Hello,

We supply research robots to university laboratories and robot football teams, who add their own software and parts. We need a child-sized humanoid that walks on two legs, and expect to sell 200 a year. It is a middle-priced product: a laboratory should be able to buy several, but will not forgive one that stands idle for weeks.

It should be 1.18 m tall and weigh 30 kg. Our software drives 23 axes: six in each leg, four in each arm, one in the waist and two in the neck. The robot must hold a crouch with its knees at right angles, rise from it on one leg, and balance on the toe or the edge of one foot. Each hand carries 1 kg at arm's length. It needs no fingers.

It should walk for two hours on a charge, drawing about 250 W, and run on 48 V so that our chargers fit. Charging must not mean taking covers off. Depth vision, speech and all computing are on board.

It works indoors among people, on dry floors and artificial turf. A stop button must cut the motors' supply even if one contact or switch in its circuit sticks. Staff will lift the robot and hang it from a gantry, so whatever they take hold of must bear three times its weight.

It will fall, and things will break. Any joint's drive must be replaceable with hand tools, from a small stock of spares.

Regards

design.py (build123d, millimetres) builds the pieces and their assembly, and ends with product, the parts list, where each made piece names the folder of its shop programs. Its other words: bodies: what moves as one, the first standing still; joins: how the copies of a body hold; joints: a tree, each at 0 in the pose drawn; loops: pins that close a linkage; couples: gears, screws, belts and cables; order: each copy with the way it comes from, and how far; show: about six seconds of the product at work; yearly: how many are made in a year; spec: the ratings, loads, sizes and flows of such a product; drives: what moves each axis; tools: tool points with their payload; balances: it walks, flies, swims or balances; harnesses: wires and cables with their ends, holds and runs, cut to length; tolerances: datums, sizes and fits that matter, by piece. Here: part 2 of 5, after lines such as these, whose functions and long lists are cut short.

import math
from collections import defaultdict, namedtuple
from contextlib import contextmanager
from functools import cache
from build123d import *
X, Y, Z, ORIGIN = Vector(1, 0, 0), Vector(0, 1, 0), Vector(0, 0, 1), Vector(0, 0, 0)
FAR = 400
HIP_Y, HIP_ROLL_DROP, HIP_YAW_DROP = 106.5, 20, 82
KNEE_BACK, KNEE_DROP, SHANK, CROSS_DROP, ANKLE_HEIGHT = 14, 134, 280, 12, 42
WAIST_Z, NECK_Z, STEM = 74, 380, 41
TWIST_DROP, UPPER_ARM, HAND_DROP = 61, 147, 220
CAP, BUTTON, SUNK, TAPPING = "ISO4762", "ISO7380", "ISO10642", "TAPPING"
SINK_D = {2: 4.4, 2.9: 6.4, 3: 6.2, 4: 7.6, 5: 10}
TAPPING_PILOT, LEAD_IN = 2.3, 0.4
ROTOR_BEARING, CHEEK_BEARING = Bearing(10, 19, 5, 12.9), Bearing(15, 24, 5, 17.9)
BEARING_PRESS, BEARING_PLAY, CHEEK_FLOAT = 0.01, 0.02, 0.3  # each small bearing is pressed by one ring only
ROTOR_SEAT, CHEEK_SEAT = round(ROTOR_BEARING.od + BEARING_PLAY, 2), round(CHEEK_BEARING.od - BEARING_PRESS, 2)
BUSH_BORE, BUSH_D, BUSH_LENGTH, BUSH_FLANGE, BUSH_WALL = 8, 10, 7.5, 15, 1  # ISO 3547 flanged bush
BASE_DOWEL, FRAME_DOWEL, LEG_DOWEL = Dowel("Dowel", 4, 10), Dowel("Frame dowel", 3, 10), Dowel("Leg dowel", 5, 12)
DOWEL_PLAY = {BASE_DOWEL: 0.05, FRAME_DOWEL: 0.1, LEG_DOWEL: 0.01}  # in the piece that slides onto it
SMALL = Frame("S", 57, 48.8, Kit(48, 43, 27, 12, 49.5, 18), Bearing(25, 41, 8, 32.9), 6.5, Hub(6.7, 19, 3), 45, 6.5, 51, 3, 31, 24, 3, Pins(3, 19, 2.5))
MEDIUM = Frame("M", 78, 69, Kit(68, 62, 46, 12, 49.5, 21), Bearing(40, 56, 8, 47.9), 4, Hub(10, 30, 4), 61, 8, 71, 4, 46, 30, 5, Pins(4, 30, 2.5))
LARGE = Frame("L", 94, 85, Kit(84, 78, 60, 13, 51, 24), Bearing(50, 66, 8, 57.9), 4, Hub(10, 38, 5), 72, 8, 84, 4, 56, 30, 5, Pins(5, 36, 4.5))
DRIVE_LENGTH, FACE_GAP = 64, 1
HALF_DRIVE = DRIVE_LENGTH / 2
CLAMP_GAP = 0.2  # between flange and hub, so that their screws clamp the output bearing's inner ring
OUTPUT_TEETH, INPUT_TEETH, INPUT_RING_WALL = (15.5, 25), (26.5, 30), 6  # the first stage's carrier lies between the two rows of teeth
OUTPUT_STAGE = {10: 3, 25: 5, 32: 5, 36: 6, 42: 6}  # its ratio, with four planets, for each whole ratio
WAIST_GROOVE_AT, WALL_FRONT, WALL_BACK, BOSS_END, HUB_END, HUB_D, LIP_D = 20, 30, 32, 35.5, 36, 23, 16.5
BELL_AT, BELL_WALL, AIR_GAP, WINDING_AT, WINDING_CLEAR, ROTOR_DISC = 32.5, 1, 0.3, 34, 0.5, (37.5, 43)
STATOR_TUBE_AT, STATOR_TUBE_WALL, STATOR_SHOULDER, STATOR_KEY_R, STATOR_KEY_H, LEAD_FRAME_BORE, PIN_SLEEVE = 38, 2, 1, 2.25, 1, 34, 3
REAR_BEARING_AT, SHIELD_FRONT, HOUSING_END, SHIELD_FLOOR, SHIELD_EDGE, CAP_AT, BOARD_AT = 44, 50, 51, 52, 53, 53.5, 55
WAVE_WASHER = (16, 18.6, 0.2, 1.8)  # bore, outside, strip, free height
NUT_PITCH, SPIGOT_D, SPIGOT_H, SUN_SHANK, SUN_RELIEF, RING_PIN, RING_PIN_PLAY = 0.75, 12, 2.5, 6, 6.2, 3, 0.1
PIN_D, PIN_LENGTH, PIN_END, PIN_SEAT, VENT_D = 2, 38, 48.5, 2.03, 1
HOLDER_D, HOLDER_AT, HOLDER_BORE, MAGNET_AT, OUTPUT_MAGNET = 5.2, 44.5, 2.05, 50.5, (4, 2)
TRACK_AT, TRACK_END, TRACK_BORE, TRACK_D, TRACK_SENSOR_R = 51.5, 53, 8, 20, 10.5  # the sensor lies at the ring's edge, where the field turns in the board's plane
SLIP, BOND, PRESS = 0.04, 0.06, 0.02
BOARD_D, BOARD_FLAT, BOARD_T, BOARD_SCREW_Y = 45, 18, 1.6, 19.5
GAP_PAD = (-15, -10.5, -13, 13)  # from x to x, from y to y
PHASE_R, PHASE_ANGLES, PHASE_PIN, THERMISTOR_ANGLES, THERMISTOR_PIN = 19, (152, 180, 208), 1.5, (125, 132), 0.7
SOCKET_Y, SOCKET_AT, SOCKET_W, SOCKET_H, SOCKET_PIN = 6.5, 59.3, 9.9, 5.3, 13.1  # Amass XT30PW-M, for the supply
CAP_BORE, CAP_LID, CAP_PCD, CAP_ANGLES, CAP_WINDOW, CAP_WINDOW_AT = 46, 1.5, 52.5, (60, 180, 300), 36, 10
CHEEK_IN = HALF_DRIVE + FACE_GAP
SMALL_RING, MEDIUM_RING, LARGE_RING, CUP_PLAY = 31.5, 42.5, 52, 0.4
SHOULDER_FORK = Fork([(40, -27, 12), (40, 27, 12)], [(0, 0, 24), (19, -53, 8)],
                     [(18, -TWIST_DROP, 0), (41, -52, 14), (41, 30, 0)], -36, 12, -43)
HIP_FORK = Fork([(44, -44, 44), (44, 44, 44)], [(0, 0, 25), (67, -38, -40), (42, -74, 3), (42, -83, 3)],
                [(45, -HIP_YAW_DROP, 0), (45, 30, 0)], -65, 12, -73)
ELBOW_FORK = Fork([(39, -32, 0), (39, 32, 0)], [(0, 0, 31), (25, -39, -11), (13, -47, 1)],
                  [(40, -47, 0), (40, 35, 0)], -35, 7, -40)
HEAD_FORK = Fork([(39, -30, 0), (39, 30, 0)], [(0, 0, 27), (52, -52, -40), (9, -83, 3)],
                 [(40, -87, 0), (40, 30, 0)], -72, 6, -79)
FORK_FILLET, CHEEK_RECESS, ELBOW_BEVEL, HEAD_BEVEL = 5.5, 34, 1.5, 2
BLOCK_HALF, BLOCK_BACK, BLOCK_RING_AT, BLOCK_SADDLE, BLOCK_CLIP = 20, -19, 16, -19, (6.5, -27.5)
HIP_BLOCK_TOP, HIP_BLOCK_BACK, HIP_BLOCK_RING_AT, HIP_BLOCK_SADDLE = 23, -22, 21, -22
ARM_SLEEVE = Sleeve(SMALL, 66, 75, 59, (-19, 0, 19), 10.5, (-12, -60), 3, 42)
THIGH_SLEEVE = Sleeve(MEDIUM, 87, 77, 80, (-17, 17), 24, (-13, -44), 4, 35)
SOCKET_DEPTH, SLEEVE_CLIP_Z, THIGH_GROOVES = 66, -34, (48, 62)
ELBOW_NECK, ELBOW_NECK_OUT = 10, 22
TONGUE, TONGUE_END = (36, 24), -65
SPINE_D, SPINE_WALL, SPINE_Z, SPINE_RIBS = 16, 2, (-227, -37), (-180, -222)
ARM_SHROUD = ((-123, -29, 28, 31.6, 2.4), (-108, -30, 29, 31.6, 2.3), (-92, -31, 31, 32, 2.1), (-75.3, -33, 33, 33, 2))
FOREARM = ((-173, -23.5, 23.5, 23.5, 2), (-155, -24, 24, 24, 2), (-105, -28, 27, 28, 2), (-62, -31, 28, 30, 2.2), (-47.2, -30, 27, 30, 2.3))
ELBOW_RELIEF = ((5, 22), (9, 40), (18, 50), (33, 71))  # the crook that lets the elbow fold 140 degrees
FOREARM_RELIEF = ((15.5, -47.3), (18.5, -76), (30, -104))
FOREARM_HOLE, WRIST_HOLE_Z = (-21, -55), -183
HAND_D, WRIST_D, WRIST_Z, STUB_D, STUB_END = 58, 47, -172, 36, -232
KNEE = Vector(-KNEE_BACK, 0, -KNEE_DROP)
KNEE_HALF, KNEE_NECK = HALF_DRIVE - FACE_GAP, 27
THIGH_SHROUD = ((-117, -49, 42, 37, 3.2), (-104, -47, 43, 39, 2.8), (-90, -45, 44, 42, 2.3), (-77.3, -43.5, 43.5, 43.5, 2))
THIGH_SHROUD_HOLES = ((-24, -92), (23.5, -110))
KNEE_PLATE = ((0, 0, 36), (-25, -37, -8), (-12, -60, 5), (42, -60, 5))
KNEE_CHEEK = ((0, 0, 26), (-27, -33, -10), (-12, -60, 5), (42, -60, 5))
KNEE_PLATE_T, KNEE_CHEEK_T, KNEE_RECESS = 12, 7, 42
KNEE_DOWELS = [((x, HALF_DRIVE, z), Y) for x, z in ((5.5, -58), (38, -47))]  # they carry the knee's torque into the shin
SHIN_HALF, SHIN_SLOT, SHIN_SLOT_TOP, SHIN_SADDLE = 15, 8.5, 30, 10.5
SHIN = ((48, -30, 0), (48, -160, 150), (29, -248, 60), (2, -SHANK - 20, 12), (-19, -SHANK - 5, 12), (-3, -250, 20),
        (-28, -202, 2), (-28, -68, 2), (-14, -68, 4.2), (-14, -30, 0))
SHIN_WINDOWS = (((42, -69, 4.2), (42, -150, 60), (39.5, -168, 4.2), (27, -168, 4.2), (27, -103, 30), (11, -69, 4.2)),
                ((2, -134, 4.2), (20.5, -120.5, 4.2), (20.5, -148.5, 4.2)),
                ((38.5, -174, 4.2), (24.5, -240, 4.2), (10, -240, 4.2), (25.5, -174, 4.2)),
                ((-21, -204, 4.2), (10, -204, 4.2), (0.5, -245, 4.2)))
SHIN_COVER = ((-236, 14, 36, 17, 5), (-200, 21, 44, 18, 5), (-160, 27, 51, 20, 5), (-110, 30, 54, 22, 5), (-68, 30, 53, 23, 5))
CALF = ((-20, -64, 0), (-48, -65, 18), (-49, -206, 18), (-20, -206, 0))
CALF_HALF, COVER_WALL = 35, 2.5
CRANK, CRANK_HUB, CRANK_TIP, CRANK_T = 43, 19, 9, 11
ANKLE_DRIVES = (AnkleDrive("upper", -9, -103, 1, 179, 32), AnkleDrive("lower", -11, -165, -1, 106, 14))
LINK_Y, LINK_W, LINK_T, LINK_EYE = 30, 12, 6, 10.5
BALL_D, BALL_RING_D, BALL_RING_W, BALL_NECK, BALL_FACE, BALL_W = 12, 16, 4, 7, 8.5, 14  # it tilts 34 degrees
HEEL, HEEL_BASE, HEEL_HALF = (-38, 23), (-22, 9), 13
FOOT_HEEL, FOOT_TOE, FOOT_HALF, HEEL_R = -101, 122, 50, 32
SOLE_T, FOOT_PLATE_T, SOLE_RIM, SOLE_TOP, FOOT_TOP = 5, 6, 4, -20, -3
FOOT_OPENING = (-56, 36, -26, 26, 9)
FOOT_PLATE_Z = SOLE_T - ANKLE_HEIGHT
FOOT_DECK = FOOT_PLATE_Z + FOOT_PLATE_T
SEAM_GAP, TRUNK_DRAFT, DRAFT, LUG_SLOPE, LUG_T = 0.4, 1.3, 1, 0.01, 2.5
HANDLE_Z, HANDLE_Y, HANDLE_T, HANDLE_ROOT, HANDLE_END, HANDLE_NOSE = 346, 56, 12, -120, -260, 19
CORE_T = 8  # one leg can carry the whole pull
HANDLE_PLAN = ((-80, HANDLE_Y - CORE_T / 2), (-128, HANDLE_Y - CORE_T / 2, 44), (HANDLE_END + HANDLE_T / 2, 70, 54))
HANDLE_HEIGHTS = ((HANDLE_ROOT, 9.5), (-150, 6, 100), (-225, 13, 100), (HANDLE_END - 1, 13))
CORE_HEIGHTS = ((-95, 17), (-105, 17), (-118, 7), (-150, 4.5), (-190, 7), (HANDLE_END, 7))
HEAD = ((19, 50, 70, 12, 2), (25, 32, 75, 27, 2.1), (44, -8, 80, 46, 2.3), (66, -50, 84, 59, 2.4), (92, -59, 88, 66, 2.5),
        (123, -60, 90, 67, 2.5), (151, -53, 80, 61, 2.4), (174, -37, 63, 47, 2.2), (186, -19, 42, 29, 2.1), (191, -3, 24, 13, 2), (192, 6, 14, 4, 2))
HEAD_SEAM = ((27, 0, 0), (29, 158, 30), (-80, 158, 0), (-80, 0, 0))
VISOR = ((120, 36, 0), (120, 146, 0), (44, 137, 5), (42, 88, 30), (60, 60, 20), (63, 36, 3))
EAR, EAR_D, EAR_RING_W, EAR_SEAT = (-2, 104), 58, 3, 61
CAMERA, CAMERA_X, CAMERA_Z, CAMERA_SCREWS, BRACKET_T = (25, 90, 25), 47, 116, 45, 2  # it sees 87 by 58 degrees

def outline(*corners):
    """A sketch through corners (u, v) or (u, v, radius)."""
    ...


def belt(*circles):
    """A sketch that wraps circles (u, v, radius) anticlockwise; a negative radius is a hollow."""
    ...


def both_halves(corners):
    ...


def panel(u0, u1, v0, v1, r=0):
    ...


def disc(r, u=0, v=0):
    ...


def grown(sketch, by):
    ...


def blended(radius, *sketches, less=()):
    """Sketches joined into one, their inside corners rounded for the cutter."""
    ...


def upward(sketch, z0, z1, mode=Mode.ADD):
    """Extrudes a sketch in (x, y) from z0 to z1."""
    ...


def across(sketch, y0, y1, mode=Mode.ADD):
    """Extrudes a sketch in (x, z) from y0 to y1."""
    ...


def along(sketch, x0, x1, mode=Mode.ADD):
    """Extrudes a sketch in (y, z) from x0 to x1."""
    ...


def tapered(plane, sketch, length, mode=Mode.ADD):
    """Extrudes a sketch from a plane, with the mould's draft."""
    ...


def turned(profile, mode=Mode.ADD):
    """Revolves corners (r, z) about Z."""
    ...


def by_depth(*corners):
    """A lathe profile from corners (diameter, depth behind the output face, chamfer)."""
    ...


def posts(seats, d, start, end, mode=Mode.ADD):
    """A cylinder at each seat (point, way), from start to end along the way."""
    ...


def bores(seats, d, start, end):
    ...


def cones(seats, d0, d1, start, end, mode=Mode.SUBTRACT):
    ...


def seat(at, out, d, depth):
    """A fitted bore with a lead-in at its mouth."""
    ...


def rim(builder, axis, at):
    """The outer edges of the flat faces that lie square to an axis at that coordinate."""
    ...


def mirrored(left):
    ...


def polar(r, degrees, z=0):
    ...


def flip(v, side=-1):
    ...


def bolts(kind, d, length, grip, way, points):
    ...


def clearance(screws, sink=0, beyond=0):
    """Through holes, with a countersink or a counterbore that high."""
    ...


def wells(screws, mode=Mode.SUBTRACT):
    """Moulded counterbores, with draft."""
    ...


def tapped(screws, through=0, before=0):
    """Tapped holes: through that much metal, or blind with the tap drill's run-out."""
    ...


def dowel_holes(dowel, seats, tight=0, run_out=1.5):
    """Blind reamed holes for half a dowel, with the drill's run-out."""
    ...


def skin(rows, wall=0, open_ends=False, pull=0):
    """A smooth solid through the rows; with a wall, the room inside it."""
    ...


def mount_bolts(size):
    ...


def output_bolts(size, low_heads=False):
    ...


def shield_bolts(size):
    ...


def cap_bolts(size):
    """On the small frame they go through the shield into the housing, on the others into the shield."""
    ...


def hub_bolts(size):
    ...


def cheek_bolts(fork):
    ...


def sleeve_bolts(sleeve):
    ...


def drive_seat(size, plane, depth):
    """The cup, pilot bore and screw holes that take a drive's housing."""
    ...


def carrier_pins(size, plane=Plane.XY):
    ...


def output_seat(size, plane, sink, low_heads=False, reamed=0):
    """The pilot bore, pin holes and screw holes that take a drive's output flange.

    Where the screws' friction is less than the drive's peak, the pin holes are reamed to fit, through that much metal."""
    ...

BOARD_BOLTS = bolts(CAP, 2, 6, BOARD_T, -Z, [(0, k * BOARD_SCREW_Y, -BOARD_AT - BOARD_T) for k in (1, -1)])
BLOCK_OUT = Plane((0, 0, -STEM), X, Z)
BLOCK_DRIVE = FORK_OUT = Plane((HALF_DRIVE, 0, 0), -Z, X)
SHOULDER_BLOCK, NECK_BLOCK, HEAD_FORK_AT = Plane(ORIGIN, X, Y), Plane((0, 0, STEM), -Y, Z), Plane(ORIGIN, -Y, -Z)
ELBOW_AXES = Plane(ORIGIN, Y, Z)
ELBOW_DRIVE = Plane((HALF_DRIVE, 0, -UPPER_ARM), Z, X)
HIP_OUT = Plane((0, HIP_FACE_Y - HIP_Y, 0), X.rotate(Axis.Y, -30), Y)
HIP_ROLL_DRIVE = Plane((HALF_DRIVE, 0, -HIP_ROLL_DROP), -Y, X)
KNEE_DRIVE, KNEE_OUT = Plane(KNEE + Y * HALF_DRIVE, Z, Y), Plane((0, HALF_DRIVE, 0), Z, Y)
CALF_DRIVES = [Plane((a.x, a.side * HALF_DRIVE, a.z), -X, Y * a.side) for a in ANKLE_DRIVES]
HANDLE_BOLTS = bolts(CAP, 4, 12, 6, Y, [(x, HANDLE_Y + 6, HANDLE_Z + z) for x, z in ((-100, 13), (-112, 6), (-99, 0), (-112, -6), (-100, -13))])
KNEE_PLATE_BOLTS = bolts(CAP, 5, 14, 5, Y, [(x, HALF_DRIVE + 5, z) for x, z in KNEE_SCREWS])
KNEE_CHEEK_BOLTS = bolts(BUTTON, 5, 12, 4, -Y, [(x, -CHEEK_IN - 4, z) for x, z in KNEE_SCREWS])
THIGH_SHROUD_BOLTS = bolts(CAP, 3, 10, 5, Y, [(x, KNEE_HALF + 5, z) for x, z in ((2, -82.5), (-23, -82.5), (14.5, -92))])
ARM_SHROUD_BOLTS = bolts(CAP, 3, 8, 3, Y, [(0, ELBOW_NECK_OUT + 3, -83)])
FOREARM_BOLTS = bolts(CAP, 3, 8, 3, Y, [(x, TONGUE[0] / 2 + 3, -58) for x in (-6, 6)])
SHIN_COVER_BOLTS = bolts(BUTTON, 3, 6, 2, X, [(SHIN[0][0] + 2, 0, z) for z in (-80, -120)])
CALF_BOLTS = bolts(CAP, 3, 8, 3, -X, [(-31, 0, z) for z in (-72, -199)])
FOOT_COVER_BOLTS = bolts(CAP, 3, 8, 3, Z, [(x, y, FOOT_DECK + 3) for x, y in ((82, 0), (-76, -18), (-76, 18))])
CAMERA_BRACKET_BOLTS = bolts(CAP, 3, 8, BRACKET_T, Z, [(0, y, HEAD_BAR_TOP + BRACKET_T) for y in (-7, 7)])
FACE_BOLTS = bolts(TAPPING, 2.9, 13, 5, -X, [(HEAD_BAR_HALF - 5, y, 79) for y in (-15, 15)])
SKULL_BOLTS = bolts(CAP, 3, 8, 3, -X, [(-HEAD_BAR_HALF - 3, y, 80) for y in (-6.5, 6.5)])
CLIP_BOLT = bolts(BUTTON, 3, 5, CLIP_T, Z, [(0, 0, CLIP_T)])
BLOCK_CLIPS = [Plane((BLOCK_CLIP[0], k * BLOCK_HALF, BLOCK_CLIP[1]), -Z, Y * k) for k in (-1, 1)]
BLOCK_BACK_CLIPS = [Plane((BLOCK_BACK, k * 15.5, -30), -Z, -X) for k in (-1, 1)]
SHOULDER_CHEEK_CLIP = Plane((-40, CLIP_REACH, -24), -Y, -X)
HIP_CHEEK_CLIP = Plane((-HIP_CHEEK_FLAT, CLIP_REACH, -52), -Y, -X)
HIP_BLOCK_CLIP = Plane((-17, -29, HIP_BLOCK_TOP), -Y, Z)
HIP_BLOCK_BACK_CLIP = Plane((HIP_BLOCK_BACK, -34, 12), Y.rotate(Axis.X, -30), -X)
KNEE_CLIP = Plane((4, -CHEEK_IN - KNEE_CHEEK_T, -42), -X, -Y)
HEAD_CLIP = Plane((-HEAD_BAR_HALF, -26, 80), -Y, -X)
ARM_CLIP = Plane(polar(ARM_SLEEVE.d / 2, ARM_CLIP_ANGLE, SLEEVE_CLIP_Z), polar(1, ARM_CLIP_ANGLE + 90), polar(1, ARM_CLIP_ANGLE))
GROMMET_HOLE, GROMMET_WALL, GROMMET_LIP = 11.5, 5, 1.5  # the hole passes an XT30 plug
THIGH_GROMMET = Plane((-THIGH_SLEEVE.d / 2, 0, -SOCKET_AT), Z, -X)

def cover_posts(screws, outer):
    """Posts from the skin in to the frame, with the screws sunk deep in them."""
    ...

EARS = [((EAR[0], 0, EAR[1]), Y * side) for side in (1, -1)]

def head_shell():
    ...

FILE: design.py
def make_skull_shell():
    shell, bosses = head_shell(), cover_posts(SKULL_BOLTS, skin(HEAD, 1))
    with BuildPart() as ear_seats:
        posts(EARS, EAR_D + 5, EAR_SEAT - 12, 80)
        add(skin(HEAD, 1), mode=Mode.INTERSECT)
    with BuildPart() as skull:
        add(shell)
        add(ear_seats.part)
        across(grown(outline(*HEAD_SEAM), -SEAM_GAP), -FAR, FAR, Mode.INTERSECT)
        posts(EARS, EAR_D - 1, EAR_SEAT - 10, EAR_SEAT)
        bores(EARS, EAR_D + SEAM_GAP, EAR_SEAT, 80)
        bores(EARS, EAR_D - 7, 30, EAR_SEAT - 2)
        bores(EARS, EAR_D - 14, 30, 80)
        add(bosses)
        clearance(SKULL_BOLTS, 60)
    return skull.part


def camera_outline():
    _, width, height = CAMERA
    return panel(-width / 2, width / 2, CAMERA_Z - height / 2, CAMERA_Z + height / 2, 12)


def make_visor():
    """A hood closes round the camera's front, and stands out of the visor as a bezel."""
    shell = head_shell()
    with BuildPart() as hood:
        along(grown(camera_outline(), 1.8), CAMERA_X + CAMERA[0] - 3, FAR)
        add(Pos(1, 0, 0) * skin(HEAD), mode=Mode.INTERSECT)
    with BuildPart() as visor:
        add(shell)
        across(grown(outline(*VISOR), -0.1), -FAR, FAR, Mode.INTERSECT)
        add(hood.part)
        along(grown(camera_outline(), 0.3), CAMERA_X, FAR, Mode.SUBTRACT)
    return visor.part


def make_ear_ring():
    with BuildPart() as ring:
        turned([(EAR_D / 2 - EAR_RING_W, 0), (EAR_D / 2, 0), (EAR_D / 2, 5, 1.4), (EAR_D / 2 - EAR_RING_W, 5, 1)])
    return ring.part


def make_ear_cap():
    r = EAR_D / 2 - EAR_RING_W - 0.2
    with BuildPart() as cap:
        turned([(0, 4.5), (r - 4, 3), (r - 4, 0), (r, 0), (r, 4.8, 1), (r / 2, 6.5, 60), (0, 6.5)])
        for ring, count in ((3, 6), (6, 12), (9, 18), (12, 24), (15, 24), (18, 24)):
            with PolarLocations(ring, count):
                Cylinder(0.8, 20, mode=Mode.SUBTRACT)
    return cap.part


def elbow_crook(margin=0):
    return outline(*[(x - margin, z - UPPER_ARM) for x, z in ELBOW_RELIEF], (60, ELBOW_RELIEF[-1][1] - UPPER_ARM + 4), (60, -UPPER_ARM))


@cache
def make_arm_shroud_a():
    with BuildPart() as room:
        add(skin(ARM_SHROUD, 2, open_ends=True))
        across(elbow_crook(2.5), -FAR, FAR, Mode.SUBTRACT)
    with BuildPart() as channel:  # the wall is thinned over the elbow's plug
        add(skin(ARM_SHROUD, 1))
        across(panel(-13, 0, -UPPER_ARM, -100, 3), 0, FAR, Mode.INTERSECT)
    bosses = cover_posts(ARM_SHROUD_BOLTS, skin(ARM_SHROUD, 1))
    with BuildPart() as shroud:
        add(skin(ARM_SHROUD))
        across(elbow_crook(), -FAR, FAR, Mode.SUBTRACT)
        add(room.part, mode=Mode.SUBTRACT)
        add(channel.part, mode=Mode.SUBTRACT)
        upward(panel(-ELBOW_NECK - 3, ELBOW_NECK + 3, -ELBOW_NECK_OUT - 0.3, ELBOW_NECK_OUT + 0.3), -FAR, -90, Mode.SUBTRACT)
        across(disc(SMALL_RING + 0.5, 0, -UPPER_ARM), -FAR, FAR, Mode.SUBTRACT)
        add(bosses)
        split(bisect_by=Plane((0, SEAM_GAP / 2, 0), z_dir=Y))
        clearance(ARM_SHROUD_BOLTS, 20)
    return shroud.part


def make_arm_shroud_b():
    return mirrored(make_arm_shroud_a())


def forearm_side(end, wall=0):
    return outline((-40, FOREARM_RELIEF[0][1] - wall), *[(x - wall, z - wall * (k == 0)) for k, (x, z) in enumerate(FOREARM_RELIEF)], (40, end), (-40, end))


@cache
def forearm_form():
    """Half of the forearm's outside, with the stub that the hand goes over."""
    with BuildPart() as form:
        add(skin(FOREARM))
        turned([(0, WRIST_Z - 0.9), (40, WRIST_Z + 1.1), (40, STUB_END), (0, STUB_END)], Mode.SUBTRACT)
        upward(disc(STUB_D / 2 - 0.1), STUB_END, WRIST_Z + 5)
        tapered(Plane.XZ.offset(-SEAM_GAP / 2), forearm_side(STUB_END + 3), -40, Mode.INTERSECT)
        wells(FOREARM_BOLTS)
    return form.part


@cache
def make_forearm_shell_a():
    form, screws, (wide, long) = forearm_form(), FOREARM_BOLTS, (size / 2 + 0.2 for size in TONGUE)
    with BuildPart() as room:
        add(skin(FOREARM, COVER_WALL, open_ends=True))
        tapered(Plane.XZ.offset(1), forearm_side(WRIST_Z + COVER_WALL, COVER_WALL), -40, Mode.INTERSECT)
        cones(screws.seats, 9.8, 10.4, -screws.grip, 12)
        upward(disc(STUB_D / 2 - 3), STUB_END, WRIST_Z + 5)
        for z in SPINE_RIBS:
            tapered(Plane.XZ.offset(-STUB_D / 2), panel(-STUB_D, STUB_D, z - 1.1, z + 1.1), STUB_D / 2 + 1, Mode.SUBTRACT)
        upward(disc(SPINE_D / 2), STUB_END, WRIST_Z)
        upward(both_halves([(long + 0.4, -1), (long, wide)]), FOREARM_RELIEF[0][1] - 4, 0)
    with BuildPart() as shell:
        add(form)
        add(room.part, mode=Mode.SUBTRACT)
        clearance(screws)
        bores([((FOREARM_HOLE[0], 0, FOREARM_HOLE[1]), Y)], 3.2, 0, 40)
    return shell.part


def make_forearm_shell_b():
    return mirrored(make_forearm_shell_a())


def hand_blank():
    with BuildPart() as hand:
        with BuildSketch(Plane.XZ):
            add(blended(14, disc(HAND_D / 2, 0, -HAND_DROP), panel(-WRIST_D / 2, WRIST_D / 2, -HAND_DROP, WRIST_Z, 1)))
            add(panel(-STUB_D / 2, STUB_D / 2, STUB_END, 0, 3), mode=Mode.SUBTRACT)
            split(bisect_by=Plane.YZ)
        revolve(axis=Axis.Z)
    return hand.part


def make_hand_ball():
    """Its adhesive is injected through four holes in the cuff."""
    blank = hand_blank()
    with BuildPart() as hand:
        add(blank)
        bores([((0, 0, WRIST_HOLE_Z), polar(1, 45 + 90 * k)) for k in range(4)], 3.4, 0, HAND_D)
    return hand.part


@cache
def make_thigh_shroud_a():
    swept = belt((KNEE.X, KNEE.Z, KNEE_PLATE[0][2] + 2), (-52, -86, 4), (-100, -60, 4), (-100, -170, 4))
    with BuildPart() as shroud:
        add(skin(THIGH_SHROUD))
        across(grown(knee_housing_profile(), 0.3), -KNEE_HALF, KNEE_HALF, Mode.SUBTRACT)
        across(swept, KNEE_HALF - 1, FAR, Mode.SUBTRACT)
        split(bisect_by=Plane((0, SEAM_GAP / 2, 0), z_dir=Y))
        clearance(THIGH_SHROUD_BOLTS, 20)
        bores([((x, 0, z), Y) for x, z in THIGH_SHROUD_HOLES], 5, KNEE_HALF, FAR)
    return shroud.part


def make_thigh_shroud_b():
    return mirrored(make_thigh_shroud_a())


def make_shin_cover():
    with BuildPart() as cover:
        add(skin(SHIN_COVER))
        across(outline(*SHIN), -SHIN_HALF - 0.3, SHIN_HALF + 0.3, Mode.SUBTRACT)
        across(outline(*[(x - 8, z, r) for x, z, r in SHIN]), -FAR, FAR, Mode.SUBTRACT)
        clearance(SHIN_COVER_BOLTS, 10)
    return cover.part


@cache
def make_left_calf_cover():
    with BuildPart() as outer:
        across(outline((30, CALF[0][1]), *CALF[1:3], (30, CALF[3][1])), -CALF_HALF, CALF_HALF)
        chamfer([e for k in (1, -1) for e in rim(outer, Axis.Y, k * CALF_HALF)], 2)
    with BuildPart() as cover:
        add(outer.part)
        across(grown(outline((60, CALF[0][1]), *CALF[1:3], (60, CALF[3][1])), -2), 2.5 - CALF_HALF, CALF_HALF - 2.5, Mode.SUBTRACT)
        for drive, other in zip(ANKLE_DRIVES, ANKLE_DRIVES[::-1]):
            # on each side a lobe hides one drive's cap, and a bay leaves the other's crank free
            with BuildSketch() as bay:
                add(panel(CALF[0][0], 60, -FAR, 0))
                add(disc(SMALL.d / 2, other.x, other.z), mode=Mode.SUBTRACT)
                add(disc(SMALL_RING - 1, drive.x, drive.z))
            across(bay.sketch, drive.side * (CALF_HALF - 2.5), drive.side * FAR, Mode.SUBTRACT)
        across(panel(CALF[0][0], 60, -FAR, 0), 2.5 - CALF_HALF, CALF_HALF - 2.5, Mode.SUBTRACT)
        across(panel(-40, 0, -84, 0, 4), -FAR, -18, Mode.SUBTRACT)  # the cable's way in
        across(grown(outline(*SHIN), 0.5), -SHIN_HALF - 0.5, SHIN_HALF + 0.5, Mode.SUBTRACT)
        add(cover_posts(CALF_BOLTS, outer.part))
        for drive in ANKLE_DRIVES:
            across(disc(SMALL_RING + 1.2, drive.x, drive.z), -20, 20, Mode.SUBTRACT)
        clearance(CALF_BOLTS, 30)
    return cover.part


def make_right_calf_cover():
    return mirrored(make_left_calf_cover())


def foot_outline(inset=0):
    half = FOOT_HALF - inset
    return outline((FOOT_HEEL + inset, -half, HEEL_R - inset), (FOOT_TOE - inset, -half, half - 4),
                   (FOOT_TOE - inset, half, half - 4), (FOOT_HEEL + inset, half, HEEL_R - inset))


def make_sole():
    with BuildPart() as sole:
        upward(foot_outline(), -ANKLE_HEIGHT, SOLE_TOP)
        fillet(rim(sole, Axis.Z, -ANKLE_HEIGHT), 3)
        upward(foot_outline(SOLE_RIM), FOOT_PLATE_Z, 0, Mode.SUBTRACT)
    return sole.part


@cache
def foot_form(wall=0):
    """The foot cover's outside, or the room under that wall."""
    top, screws = FOOT_TOP - wall, FOOT_COVER_BOLTS
    with BuildPart() as form:
        tapered(Plane.XY.offset(SOLE_TOP), foot_outline(wall), top - SOLE_TOP)
        chamfer(rim(form, Axis.Z, top), 5 - 0.6 * wall)
        loft([Plane.XY.offset(top) * panel(-66, 62, -36, 36, 24), Plane.XY.offset(top + 4) * panel(-60, 42, -29, 29, 14)])
        if not wall:
            wells(screws)
    return form.part


def make_foot_cover():
    form, room, screws = foot_form(), foot_form(COVER_WALL), FOOT_COVER_BOLTS
    with BuildPart() as cover:
        add(form)
        add(room, mode=Mode.SUBTRACT)
        cones(screws.seats, 10, 11, -screws.grip, FOOT_TOP - FOOT_DECK - 4, Mode.ADD)
        wells(screws)
        upward(panel(*FOOT_OPENING), SOLE_TOP, FAR, Mode.SUBTRACT)
        clearance(screws)
    return cover.part


def handle_strip(thick, inward=0):
    middle = outline(*HANDLE_PLAN, *[(c[0], -c[1], *c[2:]) for c in HANDLE_PLAN[::-1]])
    with BuildSketch() as strip:
        add(grown(middle, thick / 2 - inward))
        add(grown(middle, -thick / 2 - inward), mode=Mode.SUBTRACT)
    return strip.sketch


def handle_side(heights):
    return outline(*[(c[0], HANDLE_Z + c[1], *c[2:]) for c in heights], *[(c[0], HANDLE_Z - c[1], *c[2:]) for c in heights[::-1]])


def handle_core_blank():
    with BuildPart() as blank:
        upward(handle_strip(CORE_T), HANDLE_Z - 20, HANDLE_Z + 20)
        across(handle_side(CORE_HEIGHTS), -FAR, FAR, Mode.INTERSECT)
    return blank.part


def make_handle_core():
    """A hardened strip on edge, which bears the robot's weight three times over."""
    blank = handle_core_blank()
    with BuildPart() as core:
        add(blank)
        tapped(HANDLE_BOLTS.both_sides(), through=CORE_T)
    return core.part


def make_handle():
    """Rubber moulded over the core, with ribs inside the grip."""
    core = handle_core_blank()
    with BuildSketch() as rib:
        add(handle_strip(1, HANDLE_T / 2))
        add(panel(HANDLE_END, HANDLE_END + 68, -FAR, FAR), mode=Mode.INTERSECT)
    with BuildPart() as handle:
        upward(handle_strip(HANDLE_T), HANDLE_Z - 20, HANDLE_Z + 20)
        across(handle_side(HANDLE_HEIGHTS), -FAR, FAR, Mode.INTERSECT)
        fillet([e for e in handle.edges() if abs(e.center().Z - HANDLE_Z) > 4 and e.center().X < HANDLE_ROOT - 1], 3)
        for z in (-6, -3, 0, 3, 6):
            upward(rib.sketch, HANDLE_Z + z - 0.7, HANDLE_Z + z + 0.7)
        add(core, mode=Mode.SUBTRACT)
    return handle.part


# ================================================================ joint drives
def nut_d(size):
    return size.bearing.od + 1


def housing_profile(size):
    b, thread = size.bearing, nut_d(size)
    waist = [] if size is SMALL else [(size.d, WAIST_GROOVE_AT), (b.od + 7, WAIST_GROOVE_AT), (b.od + 7, WALL_FRONT - 1), (size.d, WALL_FRONT - 1)]
    return by_depth((thread, FACE_GAP), (size.pilot - SLIP, FACE_GAP, LEAD_IN), (size.pilot - SLIP, size.shoulder), (size.d, size.shoulder, LEAD_IN),
                    *waist, (size.d, HOUSING_END, 0.2), (size.bore, HOUSING_END, 0.3),
                    (size.bore, WALL_BACK), (HUB_D, WALL_BACK), (HUB_D, BOSS_END), (ROTOR_SEAT, BOSS_END, 0.3),
                    (ROTOR_SEAT, WALL_FRONT + 1), (LIP_D, WALL_FRONT + 1), (LIP_D, WALL_FRONT), (b.od, WALL_FRONT),
                    (b.od, size.bearing_at + 1.3), (b.od + 0.6, size.bearing_at + 1), (thread, size.bearing_at + 1))


def ring_pins(size):
    return [(polar((size.bearing.od - INPUT_RING_WALL) / 2, 30 + 60 * k, -WALL_FRONT), -Z) for k in range(6)]


def phase_pins():
    return [(polar(PHASE_R, a), -Z) for a in PHASE_ANGLES]


def thermistor_pins():
    return [(polar(PHASE_R, a), -Z) for a in THERMISTOR_ANGLES]


def stator_key(size, play=0):
    """A half-round rib in the stack's bore, in a groove of the end shield's tube, clocks the stator's pins to the board."""
    return disc(STATOR_KEY_R - play, size.kit.seat / 2 - STATOR_KEY_H + STATOR_KEY_R)


def stack_end(size):
    """The depth of the shoulder that the stack lies against."""
    return (WINDING_AT + size.kit.end + size.kit.stack) / 2


def make_drive_housing(size):
    with BuildPart() as housing:
        turned(housing_profile(size))
        bores(ring_pins(size), RING_PIN + RING_PIN_PLAY, 0, WALL_BACK - WALL_FRONT)
        tapped(mount_bolts(size))
        tapped(cap_bolts(size) if size is SMALL else shield_bolts(size))
    return housing.part


def nut_profile(size):
    inside, back = size.bearing.split + 1, size.bearing_at
    return by_depth((size.flange + 1, FACE_GAP), (nut_d(size), FACE_GAP), (nut_d(size), back, LEAD_IN), (inside, back), (inside, back - 0.5), (size.flange + 1, back - 0.5))


def make_ring_nut(size):
    with BuildPart() as nut:
        turned(nut_profile(size))
        bores([(polar((size.flange + nut_d(size)) / 4 + 0.1, 30 + 60 * k, -FACE_GAP), Z) for k in range(6)], 2.2, -2, 0)  # for a six-pin socket
    return nut.part


def flange_back(size):
    """The small flange has its pilot in the hub, the others in the bearing."""
    return size.hub.at - CLAMP_GAP + SPIGOT_H * (size is SMALL)


def flange_profile(size):
    pilot, back = SPIGOT_D - SLIP if size is SMALL else size.bearing.bore, flange_back(size)
    return by_depth((0, -SPIGOT_H), (SPIGOT_D - SLIP, -SPIGOT_H, LEAD_IN), (SPIGOT_D - SLIP, 0), (size.flange, 0, 0.3), (size.flange, size.bearing_at),
                    (pilot, size.bearing_at), (pilot, back, LEAD_IN), (0, back))


def make_output_flange(size):
    with BuildPart() as flange:
        turned(flange_profile(size))
        tapped(output_bolts(size), through=size.hub.at)
        clearance(hub_bolts(size), size.hub.m + 0.2)
        bores(carrier_pins(size), size.pins.d, -size.hub.at, 0)
    return flange.part


def shaft_profile(size):
    """Its bore is relieved under the front bearing: the sun's shank is tight in the disc only."""
    journal, collar, seat_d, (front, back) = ROTOR_BEARING.bore + BEARING_PRESS, 12.5, size.kit.hub - BOND, ROTOR_DISC
    return by_depth((SUN_RELIEF, WALL_FRONT + 0.5, 0.3), (journal, WALL_FRONT + 0.5, LEAD_IN), (journal, HUB_END), (collar, HUB_END), (collar, front),
                    (seat_d, front, LEAD_IN), (seat_d, back, 0.3), (collar, back), (collar, REAR_BEARING_AT), (journal, REAR_BEARING_AT), (journal, TRACK_AT, 0.3),
                    (TRACK_BORE - BOND, TRACK_AT), (TRACK_BORE - BOND, TRACK_END), (SUN_SHANK, TRACK_END), (SUN_SHANK, front), (SUN_RELIEF, front))


def make_rotor_shaft(size):
    with BuildPart() as shaft:
        turned(shaft_profile(size))
    return shaft.part


def holder_profile():
    cup, end = OUTPUT_MAGNET[0] + 0.1, MAGNET_AT + OUTPUT_MAGNET[1]
    return by_depth((HOLDER_BORE, HOLDER_AT), (HOLDER_D, HOLDER_AT), (HOLDER_D, end, 0.2), (cup, end), (cup, MAGNET_AT),
                    (VENT_D, MAGNET_AT), (VENT_D, PIN_END), (HOLDER_BORE, PIN_END))


def make_magnet_holder():
    """Pin and magnet stop on the two sides of its web. The three are bonded, wiped and cured outside the drive, and run 0.4 clear of the rotor's bore."""
    with BuildPart() as holder:
        turned(holder_profile())
    return holder.part


def stator_tube_bore(size):
    return size.kit.seat - 2 * STATOR_TUBE_WALL


def shield_profile(size):
    """The stator is bonded on its tube, which leads the winding's heat through the rim into the housing."""
    edge = [(size.d, CAP_AT)] if size is SMALL else [(size.d, SHIELD_EDGE, 0.2), (SMALL.d, SHIELD_EDGE), (SMALL.d, CAP_AT)]
    inside, outside, shoulder = stator_tube_bore(size), size.kit.seat - BOND, size.kit.seat + 2 * STATOR_SHOULDER
    return by_depth((ROTOR_SEAT, REAR_BEARING_AT, 0.3), (inside, REAR_BEARING_AT), (inside, STATOR_TUBE_AT), (outside, STATOR_TUBE_AT, LEAD_IN),
                    (outside, stack_end(size)), (shoulder, stack_end(size)), (shoulder, SHIELD_FRONT), (size.bore - SLIP, SHIELD_FRONT, 0.3),
                    (size.bore - SLIP, HOUSING_END), (size.d, HOUSING_END), *edge, (CAP_BORE - SLIP, CAP_AT), (CAP_BORE - SLIP, BOARD_AT, 0.3),
                    (LIP_D, BOARD_AT), (LIP_D, SHIELD_FRONT), (ROTOR_SEAT, SHIELD_FRONT))

def annulus(bore, od):
    with BuildSketch() as sketch:
        Circle(od / 2)
        Circle(bore / 2, mode=Mode.SUBTRACT)
    return sketch.sketch


def make_end_shield(size):
    wall = CAP_BORE / 2 - 1.2  # a room for the parts under the board; two lobes take its screws
    room = belt(*[c for a in (90, 270) for c in ((0, 0, wall), (*tuple(polar(wall - 2.05, a - 16))[:2], 2.1),
                                                 (*tuple(polar(BOARD_SCREW_Y, a))[:2], -2.5), (*tuple(polar(wall - 2.05, a + 16))[:2], 2.1))])
    with BuildPart() as shield:
        turned(shield_profile(size))
        upward(stator_key(size), -stack_end(size), -STATOR_TUBE_AT, Mode.SUBTRACT)
        if size is not SMALL:  # the stator's pins come down inside the tube
            upward(annulus(HUB_D, stator_tube_bore(size)), -SHIELD_FRONT, -REAR_BEARING_AT, Mode.SUBTRACT)
        if size is LARGE:  # a trough for the rear end winding
            upward(annulus(size.kit.seat + 2 * STATOR_SHOULDER, size.kit.stator + 2), -size.kit.end - WINDING_CLEAR, -SHIELD_FRONT, Mode.SUBTRACT)
        upward(room, -BOARD_AT, -SHIELD_FLOOR, Mode.SUBTRACT)
        upward(disc(TRACK_D / 2 + 0.5), -BOARD_AT, 0.4 - TRACK_AT, Mode.SUBTRACT)
        bores(phase_pins(), 3.5, SHIELD_FRONT, BOARD_AT)
        bores(thermistor_pins(), 1.5, SHIELD_FRONT, BOARD_AT)
        tapped(BOARD_BOLTS, through=BOARD_AT - SHIELD_FRONT)
        if size is SMALL:
            clearance(cap_bolts(size))
        else:
            clearance(shield_bolts(size))
            tapped(cap_bolts(size), through=CAP_AT - SHIELD_FRONT)
    return shield.part


def cap_profile(trunnion):
    """The far cheek's bearing slides onto the trunnion by hand, and floats along it."""
    journal, end = CHEEK_BEARING.bore - BEARING_PLAY / 2, DRIVE_LENGTH + FACE_GAP + CHEEK_BEARING.width - 0.5
    shoulder = DRIVE_LENGTH + 0.5 - CHEEK_FLOAT
    stub = [(17.5, DRIVE_LENGTH), (17.5, shoulder), (journal, shoulder), (journal, end, LEAD_IN), (0, end)]
    return by_depth((0, DRIVE_LENGTH - CAP_LID), (CAP_BORE, DRIVE_LENGTH - CAP_LID), (CAP_BORE, CAP_AT), (SMALL.d, CAP_AT),
                    (SMALL.d, DRIVE_LENGTH, 1), *(stub if trunnion else [(0, DRIVE_LENGTH)]))


def make_drive_cap(trunnion):
    screws = cap_bolts(SMALL)
    with BuildPart() as cap:
        turned(cap_profile(trunnion))
        upward(panel(CAP_WINDOW_AT, 60, -CAP_WINDOW / 2, CAP_WINDOW / 2, 3.5), -FAR, 0, Mode.SUBTRACT)  # fingers reach the plugs here
        with BuildSketch(Plane.XY.offset(screws.seats[0][0].Z)):
            with PolarLocations(CAP_PCD / 2 + 3, 3, CAP_ANGLES[0]):
                SlotCenterToCenter(6, SINK_D[2])
        extrude(amount=-10, mode=Mode.SUBTRACT)
        clearance(screws)
        bores([((0, 0, -SOCKET_AT), way) for way in (Y, -Y)], 4.2, CAP_WINDOW / 2, SMALL.d)  # the board's green lamp shines out here
    return cap.part


# ---------------------------------------------------------------- bought parts of a drive
def tube(bore, od, z0, z1):
    with BuildPart() as part:
        turned([(bore / 2, z0), (od / 2, z0), (od / 2, z1), (bore / 2, z1)])
    return part.part


def bearing_ring(bearing, d, parting):
    """Balls, rollers and seals go with the two rings."""
    r, w = parting / 2, bearing.width
    balls = [(r, w / 2 - 1), (r + 1, w / 2), (r, w / 2 + 1)] if bearing is ROTOR_BEARING else []  # they take the wave washer's thrust
    with BuildPart() as ring:
        turned([(d / 2, 0), (r, 0), *balls, (r, w), (d / 2, w)])
    return ring.part


def make_inner_ring(bearing):
    return bearing_ring(bearing, bearing.bore, bearing.split)


def make_outer_ring(bearing):
    return bearing_ring(bearing, bearing.od, bearing.split + 0.1)


def make_wave_washer():
    """Three waves, drawn at their free height, which is more than their room behind the rear rotor bearing: they preload it."""
    bore, od, strip, free = WAVE_WASHER
    room = SHIELD_FRONT - REAR_BEARING_AT - ROTOR_BEARING.width
    r, rise = (bore + od) / 4, (free - strip) / 2
    with BuildPart() as washer:
        for start in (0, 120, 240):
            loft([Plane(polar(r, a, room / 2 + rise * math.cos(math.radians(3 * a))), polar(1, a), polar(1, a + 90))
                  * panel((bore - od) / 4, (od - bore) / 4, -strip / 2, strip / 2) for a in range(start, start + 121, 15)])
    return washer.part


def stack_ends(motor):
    back = stack_end(motor.size)
    return back - motor.stack, back


def make_stator(motor):
    """Stack, end windings, and a lead frame whose pins, three phases and a thermistor's two, stand in the driver board.

    The small stator's pins leave its rear end winding. The others' come back through the bore, in moulded sleeves."""
    size, kit, (s0, s1) = motor.size, motor.size.kit, stack_ends(motor)
    coil, eye = kit.stator - 1, kit.seat + 2 * (STATOR_SHOULDER + WINDING_CLEAR)
    front_eye, root = (eye, kit.end) if size is SMALL else (LEAD_FRAME_BORE, s0)
    with BuildPart() as stator:
        turned(by_depth((front_eye, WINDING_AT), (coil, WINDING_AT, 1), (coil, s0), (kit.stator, s0), (kit.stator, s1), (coil, s1), (coil, kit.end, 1),
                        (eye, kit.end), (eye, s1), (kit.seat, s1), (kit.seat, s0), (front_eye, s0)))
        upward(stator_key(size, BOND / 2), -s1, -STATOR_TUBE_AT)
        for pins, d in ((phase_pins(), PHASE_PIN), (thermistor_pins(), THERMISTOR_PIN)):
            posts(pins, d, root - 0.5, BOARD_AT + BOARD_T + 1)
            if size is not SMALL:
                posts(pins, PIN_SLEEVE, root, SHIELD_FRONT - WINDING_CLEAR)
    return stator.part


def make_rotor_magnets(motor):
    """Magnets inside a steel bell. Its hub steps back round the front bearing, and stops on the face of the shaft's disc."""
    kit, (s0, s1), (front, back) = motor.size.kit, stack_ends(motor), ROTOR_DISC
    bore, walls, web, floor = kit.stator + 2 * AIR_GAP, 2 * BELL_WALL, BELL_AT + BELL_WALL, front - BELL_WALL
    recess, lip = kit.hub + 6, kit.hub - 3
    with BuildPart() as rotor:
        turned(by_depth((recess, BELL_AT), (kit.bell, BELL_AT, 0.5), (kit.bell, s1), (bore, s1, 0.3), (bore, s0), (kit.bell - walls, s0), (kit.bell - walls, web),
                        (recess + walls, web), (recess + walls, front), (kit.hub + walls, front), (kit.hub + walls, back), (kit.hub, back), (kit.hub, front),
                        (lip, front), (lip, floor), (recess, floor)))
    return rotor.part


def input_ring_d(size):
    return size.bearing.od - 2 * INPUT_RING_WALL


def sun_d(size, ratio):
    return round(input_ring_d(size) / (ratio / OUTPUT_STAGE[ratio] - 1), 1)


def make_ring_gear(size):
    b, front, ledge = size.bearing, size.bearing_at + size.bearing.width, INPUT_TEETH[0]
    with BuildPart() as ring:
        turned(by_depth((b.split + 2, front), (b.od - SLIP, front), (b.od - SLIP, WALL_FRONT, 0.6), (input_ring_d(size), WALL_FRONT), (input_ring_d(size), ledge), (b.split + 2, ledge)))
        posts(ring_pins(size), RING_PIN, 0, WALL_BACK - WALL_FRONT)
    return ring.part


def make_planet_carrier(size, ratio):
    # behind the hub and its plate, the hollow output sun, the first carrier and the planets of both stages turn inside this outline
    b, face, screws = size.bearing, size.hub.at, hub_bolts(size)
    shoulder, ledge, end = size.bearing_at + b.width, INPUT_TEETH[0] - 0.2, INPUT_TEETH[1] - 0.2
    floor, room = PIN_END - PIN_LENGTH, sun_d(size, ratio) + 1
    with BuildPart() as carrier:
        # the encoder pin slides onto the floor of its seat by hand, and wicking retaining compound is fed to it through the vent
        turned(by_depth((VENT_D, face), (b.bore, face, LEAD_IN), (b.bore, shoulder), (b.split - 1, shoulder), (b.split - 1, OUTPUT_TEETH[0]), (b.split + 1, OUTPUT_TEETH[0]),
                        (b.split + 1, ledge), (input_ring_d(size) - 1, ledge), (input_ring_d(size) - 1, end), (room, end), (room, ledge),
                        (PIN_D + 0.6, ledge), (PIN_D + 0.6, OUTPUT_TEETH[0] + 0.5), (PIN_SEAT, OUTPUT_TEETH[0]), (PIN_SEAT, floor), (VENT_D, floor)))
        if size is SMALL:
            seat((0, 0, -face), Z, SPIGOT_D, SPIGOT_H)
        unit_threads(screws)
        pin, tip = size.pins.d, size.pins.proud
        posts(carrier_pins(size), pin, -face, tip - 0.3)
        cones(carrier_pins(size), pin, pin - 0.6, tip - 0.3, tip, Mode.ADD)
    return carrier.part


def make_sun_gear(size, ratio):
    """Its shank ends in a straight knurl."""
    (front, back), teeth, shank, bore = INPUT_TEETH, sun_d(size, ratio), SUN_SHANK + 0.03, PIN_D + 0.6
    with BuildPart() as sun:
        turned(by_depth((bore, front), (teeth, front), (teeth, back - 0.1), (8, back - 0.1), (8, back + 0.5), (shank, back + 0.5), (shank, ROTOR_DISC[1] + 0.3, 0.3), (bore, ROTOR_DISC[1] + 0.3)))
    return sun.part


def make_encoder_pin():
    return tube(0, PIN_D, 0, PIN_LENGTH)


def make_output_encoder_magnet():
    return tube(0, OUTPUT_MAGNET[0], 0, OUTPUT_MAGNET[1])


def make_rotor_encoder_ring():
    """Its 14 poles cancel on the axis, where the output's sensor lies."""
    return tube(TRACK_BORE, TRACK_D, 0, TRACK_END - TRACK_AT)


def make_gap_pad():
    """It leads the heat of the bridge's switches from the board into the end shield."""
    with BuildPart() as pad:
        upward(panel(*GAP_PAD), -BOARD_AT, -SHIELD_FLOOR)
    return pad.part


def can_ref(ref):
    """The CAN socket beside a supply socket: J21 beside J1."""
    return ref.replace("J", "J2")


def make_driver_board():
    """Its sockets face +X, its encoder chips are on the underside."""
    with BuildPart() as board:
        upward(disc(BOARD_D / 2), 0, BOARD_T)
        upward(panel(BOARD_FLAT, BOARD_D, -BOARD_D, BOARD_D), 0, BOARD_T, Mode.SUBTRACT)
        bores([((0, k * BOARD_SCREW_Y, 0), Z) for k in (1, -1)], 2.2, 0, BOARD_T)
        for pins, d in ((phase_pins(), PHASE_PIN), (thermistor_pins(), THERMISTOR_PIN)):
            bores([(flip(at), Z) for at, _ in pins], d + 0.2, 0, BOARD_T)
    return board.part


# ================================================================ blocks and forks
def make_joint_block():
    """Sits on a shoulder's or the neck's first drive and carries the second across it."""
    profile = blended(6, disc(SMALL_RING), panel(-BLOCK_HALF, BLOCK_HALF, -STEM, 0, 3))
    with BuildPart() as block:
        along(profile, BLOCK_RING_AT, HALF_DRIVE - FACE_GAP)
        along(panel(-BLOCK_HALF, BLOCK_HALF, -STEM, BLOCK_SADDLE - 3, 3), BLOCK_BACK, BLOCK_RING_AT)
        drive_seat(SMALL, BLOCK_DRIVE, DRIVE_LENGTH)
        output_seat(SMALL, BLOCK_OUT, 20)
        for clip in BLOCK_CLIPS + BLOCK_BACK_CLIPS:
            tapped(CLIP_BOLT.at(clip))
    return block.part


@cache
def make_left_hip_block():
    face, ring = HIP_OUT.origin.Y, (0, -HIP_ROLL_DROP, HIP_BLOCK_TOP + HIP_ROLL_DROP)
    with BuildPart() as block:
        along(belt(ring, (face + 3, HIP_BLOCK_TOP - 3, 3), (face + 6, -28, 6)), HIP_BLOCK_BACK, HALF_DRIVE - FACE_GAP)
        along(outline((HIP_BLOCK_SADDLE, 40), (HIP_BLOCK_SADDLE, -36), (-60, -36), (-60, -80), (60, -80), (60, 40)), HIP_BLOCK_BACK, HIP_BLOCK_RING_AT, Mode.SUBTRACT)
        drive_seat(MEDIUM, HIP_ROLL_DRIVE, DRIVE_LENGTH)
        output_seat(LARGE, HIP_OUT, 30, low_heads=True, reamed=HIP_BLOCK_SADDLE - face)
        for clip in (HIP_BLOCK_CLIP, HIP_BLOCK_BACK_CLIP):
            tapped(CLIP_BOLT.at(clip))
    return block.part


def make_right_hip_block():
    return mirrored(make_left_hip_block())


def fork_blank(fork, keep, bevel):
    """The whole U, parted where the far cheek is screwed on."""
    cheek = belt(fork.cheek[0], *[(-y, z, r) for y, z, r in fork.cheek[1:]], *fork.cheek[:0:-1])
    with BuildPart() as blank:
        upward(both_halves(fork.plan), -100, 50)
        along(cheek, -50, 50, Mode.INTERSECT)
        across(both_halves(fork.side), -50, 50, Mode.INTERSECT)
        across(outline((-CHEEK_IN, fork.floor), (HALF_DRIVE, fork.floor, FORK_FILLET), (HALF_DRIVE, 60), (-CHEEK_IN, 60)), -50, 50, Mode.SUBTRACT)
        split(bisect_by=Plane.YZ.offset(-CHEEK_IN), keep=keep)
        if bevel:
            chamfer(rim(blank, Axis.X, fork.plan[0][0] * (1 if keep == Keep.TOP else -1)), bevel)
    return blank.part


def fork_body(fork, size, bevel=0):
    blank = fork_blank(fork, Keep.TOP, bevel)
    with BuildPart() as body:
        add(blank)
        output_seat(size, FORK_OUT, 12)
        tapped(cheek_bolts(fork))
    return body.part


def fork_cheek(fork, clip=None, bevel=0):
    blank, axis = fork_blank(fork, Keep.BOTTOM, bevel), [((-CHEEK_IN, 0, 0), -X)]
    with BuildPart() as cheek:
        add(blank)
        if clip:
            split(bisect_by=Plane.YZ.offset(clip.origin.X))
            tapped(CLIP_BOLT.at(clip).both_sides(), through=-clip.origin.X - CHEEK_IN)
        seat((-CHEEK_IN, 0, 0), X, CHEEK_SEAT, CHEEK_BEARING.width - 0.5)
        bores(axis, CHEEK_BEARING.od - 3, 0, CHEEK_BEARING.width)
        clearance(cheek_bolts(fork), 12)
    return cheek.part


def make_shoulder_fork():
    body, out = fork_body(SHOULDER_FORK, SMALL), Plane((0, 0, -TWIST_DROP), X, Z)
    with BuildPart() as fork:
        add(body)
        upward(panel(-20, 22, -21, 21, 9), output_bolts(SMALL).grip - TWIST_DROP, 0, Mode.SUBTRACT)
        output_seat(SMALL, out, 0)
        bores([((x, 0, -49), way) for x in (-21, 21) for way in (Y, -Y)], 5.5, 23, 30)
    return fork.part


def make_shoulder_cheek():
    return fork_cheek(SHOULDER_FORK, SHOULDER_CHEEK_CLIP)


def make_hip_fork():
    body, out = fork_body(HIP_FORK, MEDIUM), Plane((0, 0, -HIP_YAW_DROP), X, Z)
    with BuildPart() as fork:
        add(body)
        upward(panel(-20, 22, -30, 30, 12), output_bolts(MEDIUM).grip - HIP_YAW_DROP, 0, Mode.SUBTRACT)
        output_seat(MEDIUM, out, 0)
    return fork.part


def make_hip_cheek():
    return fork_cheek(HIP_FORK, HIP_CHEEK_CLIP)


def make_elbow_fork():
    body = fork_body(ELBOW_FORK, SMALL, ELBOW_BEVEL)
    with BuildPart() as fork:
        add(body)
        upward(panel(-TONGUE[0] / 2, TONGUE[0] / 2, -TONGUE[1] / 2, TONGUE[1] / 2, 3), TONGUE_END, ELBOW_FORK.floor - 5)
        seat((0, 0, TONGUE_END), -Z, SPINE_D + 0.1, SPINE_Z[1] - TONGUE_END)
        tapped(FOREARM_BOLTS.both_sides().at(Plane(ORIGIN, -Y, Z)))
    return fork.part


def make_forearm_spine():
    return tube(SPINE_D - 2 * SPINE_WALL, SPINE_D, *SPINE_Z)


def cheek_groove():
    with BuildSketch() as ring:
        Circle(CHEEK_RECESS / 2 + 3.5)
        Circle(CHEEK_RECESS / 2, mode=Mode.SUBTRACT)
    return ring.sketch


def make_elbow_cheek():
    plain = fork_cheek(ELBOW_FORK, bevel=ELBOW_BEVEL)
    with BuildPart() as cheek:
        add(plain)
        along(cheek_groove(), -FAR, 1 - ELBOW_FORK.plan[0][0], Mode.SUBTRACT)
    return cheek.part


def make_head_fork():
    body, into_fork = fork_body(HEAD_FORK, SMALL, HEAD_BEVEL), Plane(HEAD_FORK_AT.location.inverse())
    with BuildPart() as fork:
        add(body)
        tapped(CAMERA_BRACKET_BOLTS.at(into_fork))
        tapped(SKULL_BOLTS.at(into_fork))
        tapped(CLIP_BOLT.at(HEAD_CLIP).at(into_fork))
        clearance(FACE_BOLTS.at(into_fork), 30)
    return fork.part


def make_head_cheek():
    return fork_cheek(HEAD_FORK, bevel=HEAD_BEVEL)


# ================================================================ upper arms and thighs
def sleeve_profile(sleeve):
    size, cup = sleeve.drive, sleeve.drive.d + CUP_PLAY
    heads = FACE_GAP + size.mount_m
    top = [(size.pilot, heads), (cup, heads), (cup, FACE_GAP)] if size is SMALL else [(size.pilot, FACE_GAP)]
    grooves = [c for at in THIGH_GROOVES for c in ((sleeve.d, at), (sleeve.d - 1.2, at), (sleeve.d - 1.2, at + 1), (sleeve.d, at + 1))] if size is MEDIUM else []
    return by_depth(*top, (sleeve.d, FACE_GAP, 1.5), *grooves, (sleeve.d, sleeve.length, 0.3), (sleeve.socket, sleeve.length, LEAD_IN),
                    (sleeve.socket, SOCKET_DEPTH), (cup, SOCKET_DEPTH), (cup, size.shoulder), (size.pilot, size.shoulder, LEAD_IN))


def sleeve_body(sleeve):
    top, bottom = sleeve.window_z
    with BuildPart() as part:
        turned(sleeve_profile(sleeve))
        for x in sleeve.window_x:
            across(panel(x - sleeve.window_w / 2, x + sleeve.window_w / 2, bottom, top, 5.2), -FAR, FAR, Mode.SUBTRACT)
        clearance(mount_bolts(sleeve.drive), 0 if sleeve.drive is SMALL else sleeve.drive.mount_m)
        clearance(sleeve_bolts(sleeve), beyond=1)
    return part.part


def make_arm_sleeve():
    body = sleeve_body(ARM_SLEEVE)
    with BuildPart() as sleeve:
        add(body)
        along(panel(-13, 13, -SOCKET_DEPTH - 6, -SOCKET_AT + 10, 5.2), -FAR, 0, Mode.SUBTRACT)  # the way to the drive's plugs
        tapped(CLIP_BOLT.at(ARM_CLIP).both_sides(), through=6)
    return sleeve.part


def make_thigh_sleeve():
    body = sleeve_body(THIGH_SLEEVE)
    with BuildPart() as sleeve:
        add(body)
        bores([(THIGH_GROMMET.origin, -X)], GROMMET_HOLE, -10, 0)
    return sleeve.part


def make_elbow_housing():
    """X is the elbow's axis. A T-head stands in the sleeve, a ring holds the elbow drive."""
    r, head = ARM_SLEEVE.socket / 2 - SLIP, (-ARM_SLEEVE.length, -SOCKET_DEPTH)
    ring = disc(SMALL_RING, 0, -UPPER_ARM)
    with BuildPart() as housing:
        along(blended(4.2, ring, panel(-ELBOW_NECK, ELBOW_NECK, -UPPER_ARM, head[1]), panel(-r - 1, r + 1, *head)), -ELBOW_NECK_OUT, ELBOW_NECK_OUT)
        for side in (1, -1):
            along(ring, side * ELBOW_NECK_OUT, side * KNEE_HALF)
        with BuildSketch(Plane.XY.offset(head[0] - 1)):
            Circle(2 * r)
            Circle(r, mode=Mode.SUBTRACT)
            with Locations((0, r), (0, -r)):  # ways for the elbow's wires
                RectangleRounded(20, 22, 4.2)
        extrude(amount=20, mode=Mode.SUBTRACT)
        drive_seat(SMALL, ELBOW_DRIVE, DRIVE_LENGTH)
        along(panel(-CAP_WINDOW / 2 - 2, CAP_WINDOW / 2 + 2, -UPPER_ARM, -100), -FAR, -ELBOW_NECK_OUT, Mode.SUBTRACT)
        along(panel(-5.2, 5.2, -111, -89, 5.1), -FAR, FAR, Mode.SUBTRACT)
        into = Plane(ELBOW_AXES.location.inverse())
        tapped(sleeve_bolts(ARM_SLEEVE).at(into))
        tapped(ARM_SHROUD_BOLTS.both_sides().at(into))
    return housing.part


@cache
def knee_housing_profile():
    r = THIGH_SLEEVE.socket / 2
    return blended(4.2, disc(LARGE_RING, KNEE.X, KNEE.Z), panel(-KNEE_NECK - 3, KNEE_NECK - 9, KNEE.Z, -SOCKET_DEPTH), panel(-r - 1, r + 1, -THIGH_SLEEVE.length, -SOCKET_DEPTH))


@cache
def make_left_knee_housing():
    r = THIGH_SLEEVE.socket / 2 - SLIP
    with BuildPart() as housing:
        across(knee_housing_profile(), -KNEE_HALF, KNEE_HALF)
        with BuildSketch(Plane.XY.offset(-THIGH_SLEEVE.length - 1)):
            Circle(2 * r)
            Circle(r, mode=Mode.SUBTRACT)
        extrude(amount=20, mode=Mode.SUBTRACT)
        drive_seat(LARGE, KNEE_DRIVE, DRIVE_LENGTH)
        across(panel(-17, -3, KNEE.Z, 0), -FAR, -18, Mode.SUBTRACT)  # the way for the knee's wires
        tapped(sleeve_bolts(THIGH_SLEEVE))
        tapped(THIGH_SHROUD_BOLTS.both_sides())
    return housing.part


def make_right_knee_housing():
    return mirrored(make_left_knee_housing())


# ================================================================ shanks, ankles and feet
@cache
def make_left_knee_plate():
    outside = HALF_DRIVE + KNEE_PLATE_T
    with BuildPart() as plate:
        across(belt(*KNEE_PLATE), HALF_DRIVE, outside)
        chamfer(rim(plate, Axis.Y, outside), 2)
        bores([(ORIGIN, Y)], KNEE_RECESS, HALF_DRIVE + output_bolts(LARGE).grip, outside)
        cones([(ORIGIN, Y)], KNEE_RECESS, KNEE_RECESS + 2, outside - 1, outside)
        bores([(X.rotate(Axis.Y, 60 * k) * (KNEE_RECESS / 2 + 7), Y) for k in range(6)], 2.4, outside - 4, outside)
        output_seat(LARGE, KNEE_OUT, 0, reamed=output_bolts(LARGE).grip)
        clearance(KNEE_PLATE_BOLTS, 10)
        dowel_holes(LEG_DOWEL, [(at, -way) for at, way in KNEE_DOWELS], -DOWEL_PLAY[LEG_DOWEL])
    return plate.part


def make_right_knee_plate():
    return mirrored(make_left_knee_plate())


@cache
def make_left_knee_cheek():
    outside = -CHEEK_IN - KNEE_CHEEK_T
    with BuildPart() as cheek:
        across(belt(*KNEE_CHEEK), outside, -CHEEK_IN)
        chamfer(rim(cheek, Axis.Y, outside), 1)
        across(cheek_groove(), outside, outside + 1, Mode.SUBTRACT)
        seat((0, -CHEEK_IN, 0), Y, CHEEK_SEAT, CHEEK_BEARING.width - 0.5)
        bores([((0, -CHEEK_IN, 0), -Y)], CHEEK_BEARING.od - 3, 0, CHEEK_BEARING.width)
        clearance(KNEE_CHEEK_BOLTS, 10)
        tapped(CLIP_BOLT.at(KNEE_CLIP), through=KNEE_CHEEK_T)
    return cheek.part


def make_right_knee_cheek():
    return mirrored(make_left_knee_cheek())


@cache
def make_left_shin():
    rings = [disc(SMALL_RING, a.x, a.z) for a in ANKLE_DRIVES]
    knee, ankle = disc(LARGE_RING + 1.2), Vector(0, 0, -SHANK)
    with BuildPart() as shin:
        across(blended(4.2, outline(*SHIN), *rings, less=[knee]), -SHIN_HALF, SHIN_HALF)
        for side, cheek, ring in zip((1, -1), (HALF_DRIVE, CHEEK_IN), rings):
            across(ring, side * SHIN_HALF, side * KNEE_HALF)
            across(blended(4.2, panel(SHIN[-1][0], SHIN[0][0], -62.8, SHIN[0][1]), less=[knee]), side * SHIN_HALF, side * cheek)
        for plane in CALF_DRIVES:
            drive_seat(SMALL, plane, DRIVE_LENGTH)
        for window in SHIN_WINDOWS:
            across(outline(*window), -FAR, FAR, Mode.SUBTRACT)
        along(panel(-SHIN_SLOT, SHIN_SLOT, -FAR, SHIN_SLOT_TOP - SHANK, 6.5), -FAR, FAR, Mode.SUBTRACT)
        along(panel(-SHIN_SADDLE, SHIN_SADDLE, -58, 0, 10.2), -FAR, FAR, Mode.SUBTRACT)
        bores([(ankle, Y)], BUSH_D, -FAR, FAR)
        dowel_holes(LEG_DOWEL, KNEE_DOWELS, PRESS)
        for screws in (KNEE_PLATE_BOLTS, KNEE_CHEEK_BOLTS, CALF_BOLTS):
            tapped(screws)
        tapped(SHIN_COVER_BOLTS, through=10)
    return shin.part


def make_right_shin():
    return mirrored(make_left_shin())


CRANK_BOLT = bolts(BUTTON, 5, 20, BALL_W, -Z, [(CRANK, 0, LINK_Y - BALL_W / 2 - HALF_DRIVE)])
HEEL_BALL_BOLT = bolts(CAP, 5, 25, BALL_W, Y, [(HEEL[0], LINK_Y + BALL_W / 2, HEEL[1])])


def make_ankle_crank():
    step = LINK_Y + BALL_W / 2 - HALF_DRIVE
    with BuildPart() as crank:
        upward(belt((0, 0, CRANK_HUB), (CRANK, 0, CRANK_TIP)), step, CRANK_T)
        chamfer(rim(crank, Axis.Z, CRANK_T), 1)
        upward(disc(CRANK_HUB), 0, step)
        output_seat(SMALL, Plane.XY, 10, reamed=CRANK_T)
        tapped(CRANK_BOLT, through=CRANK_T - step)
    return crank.part
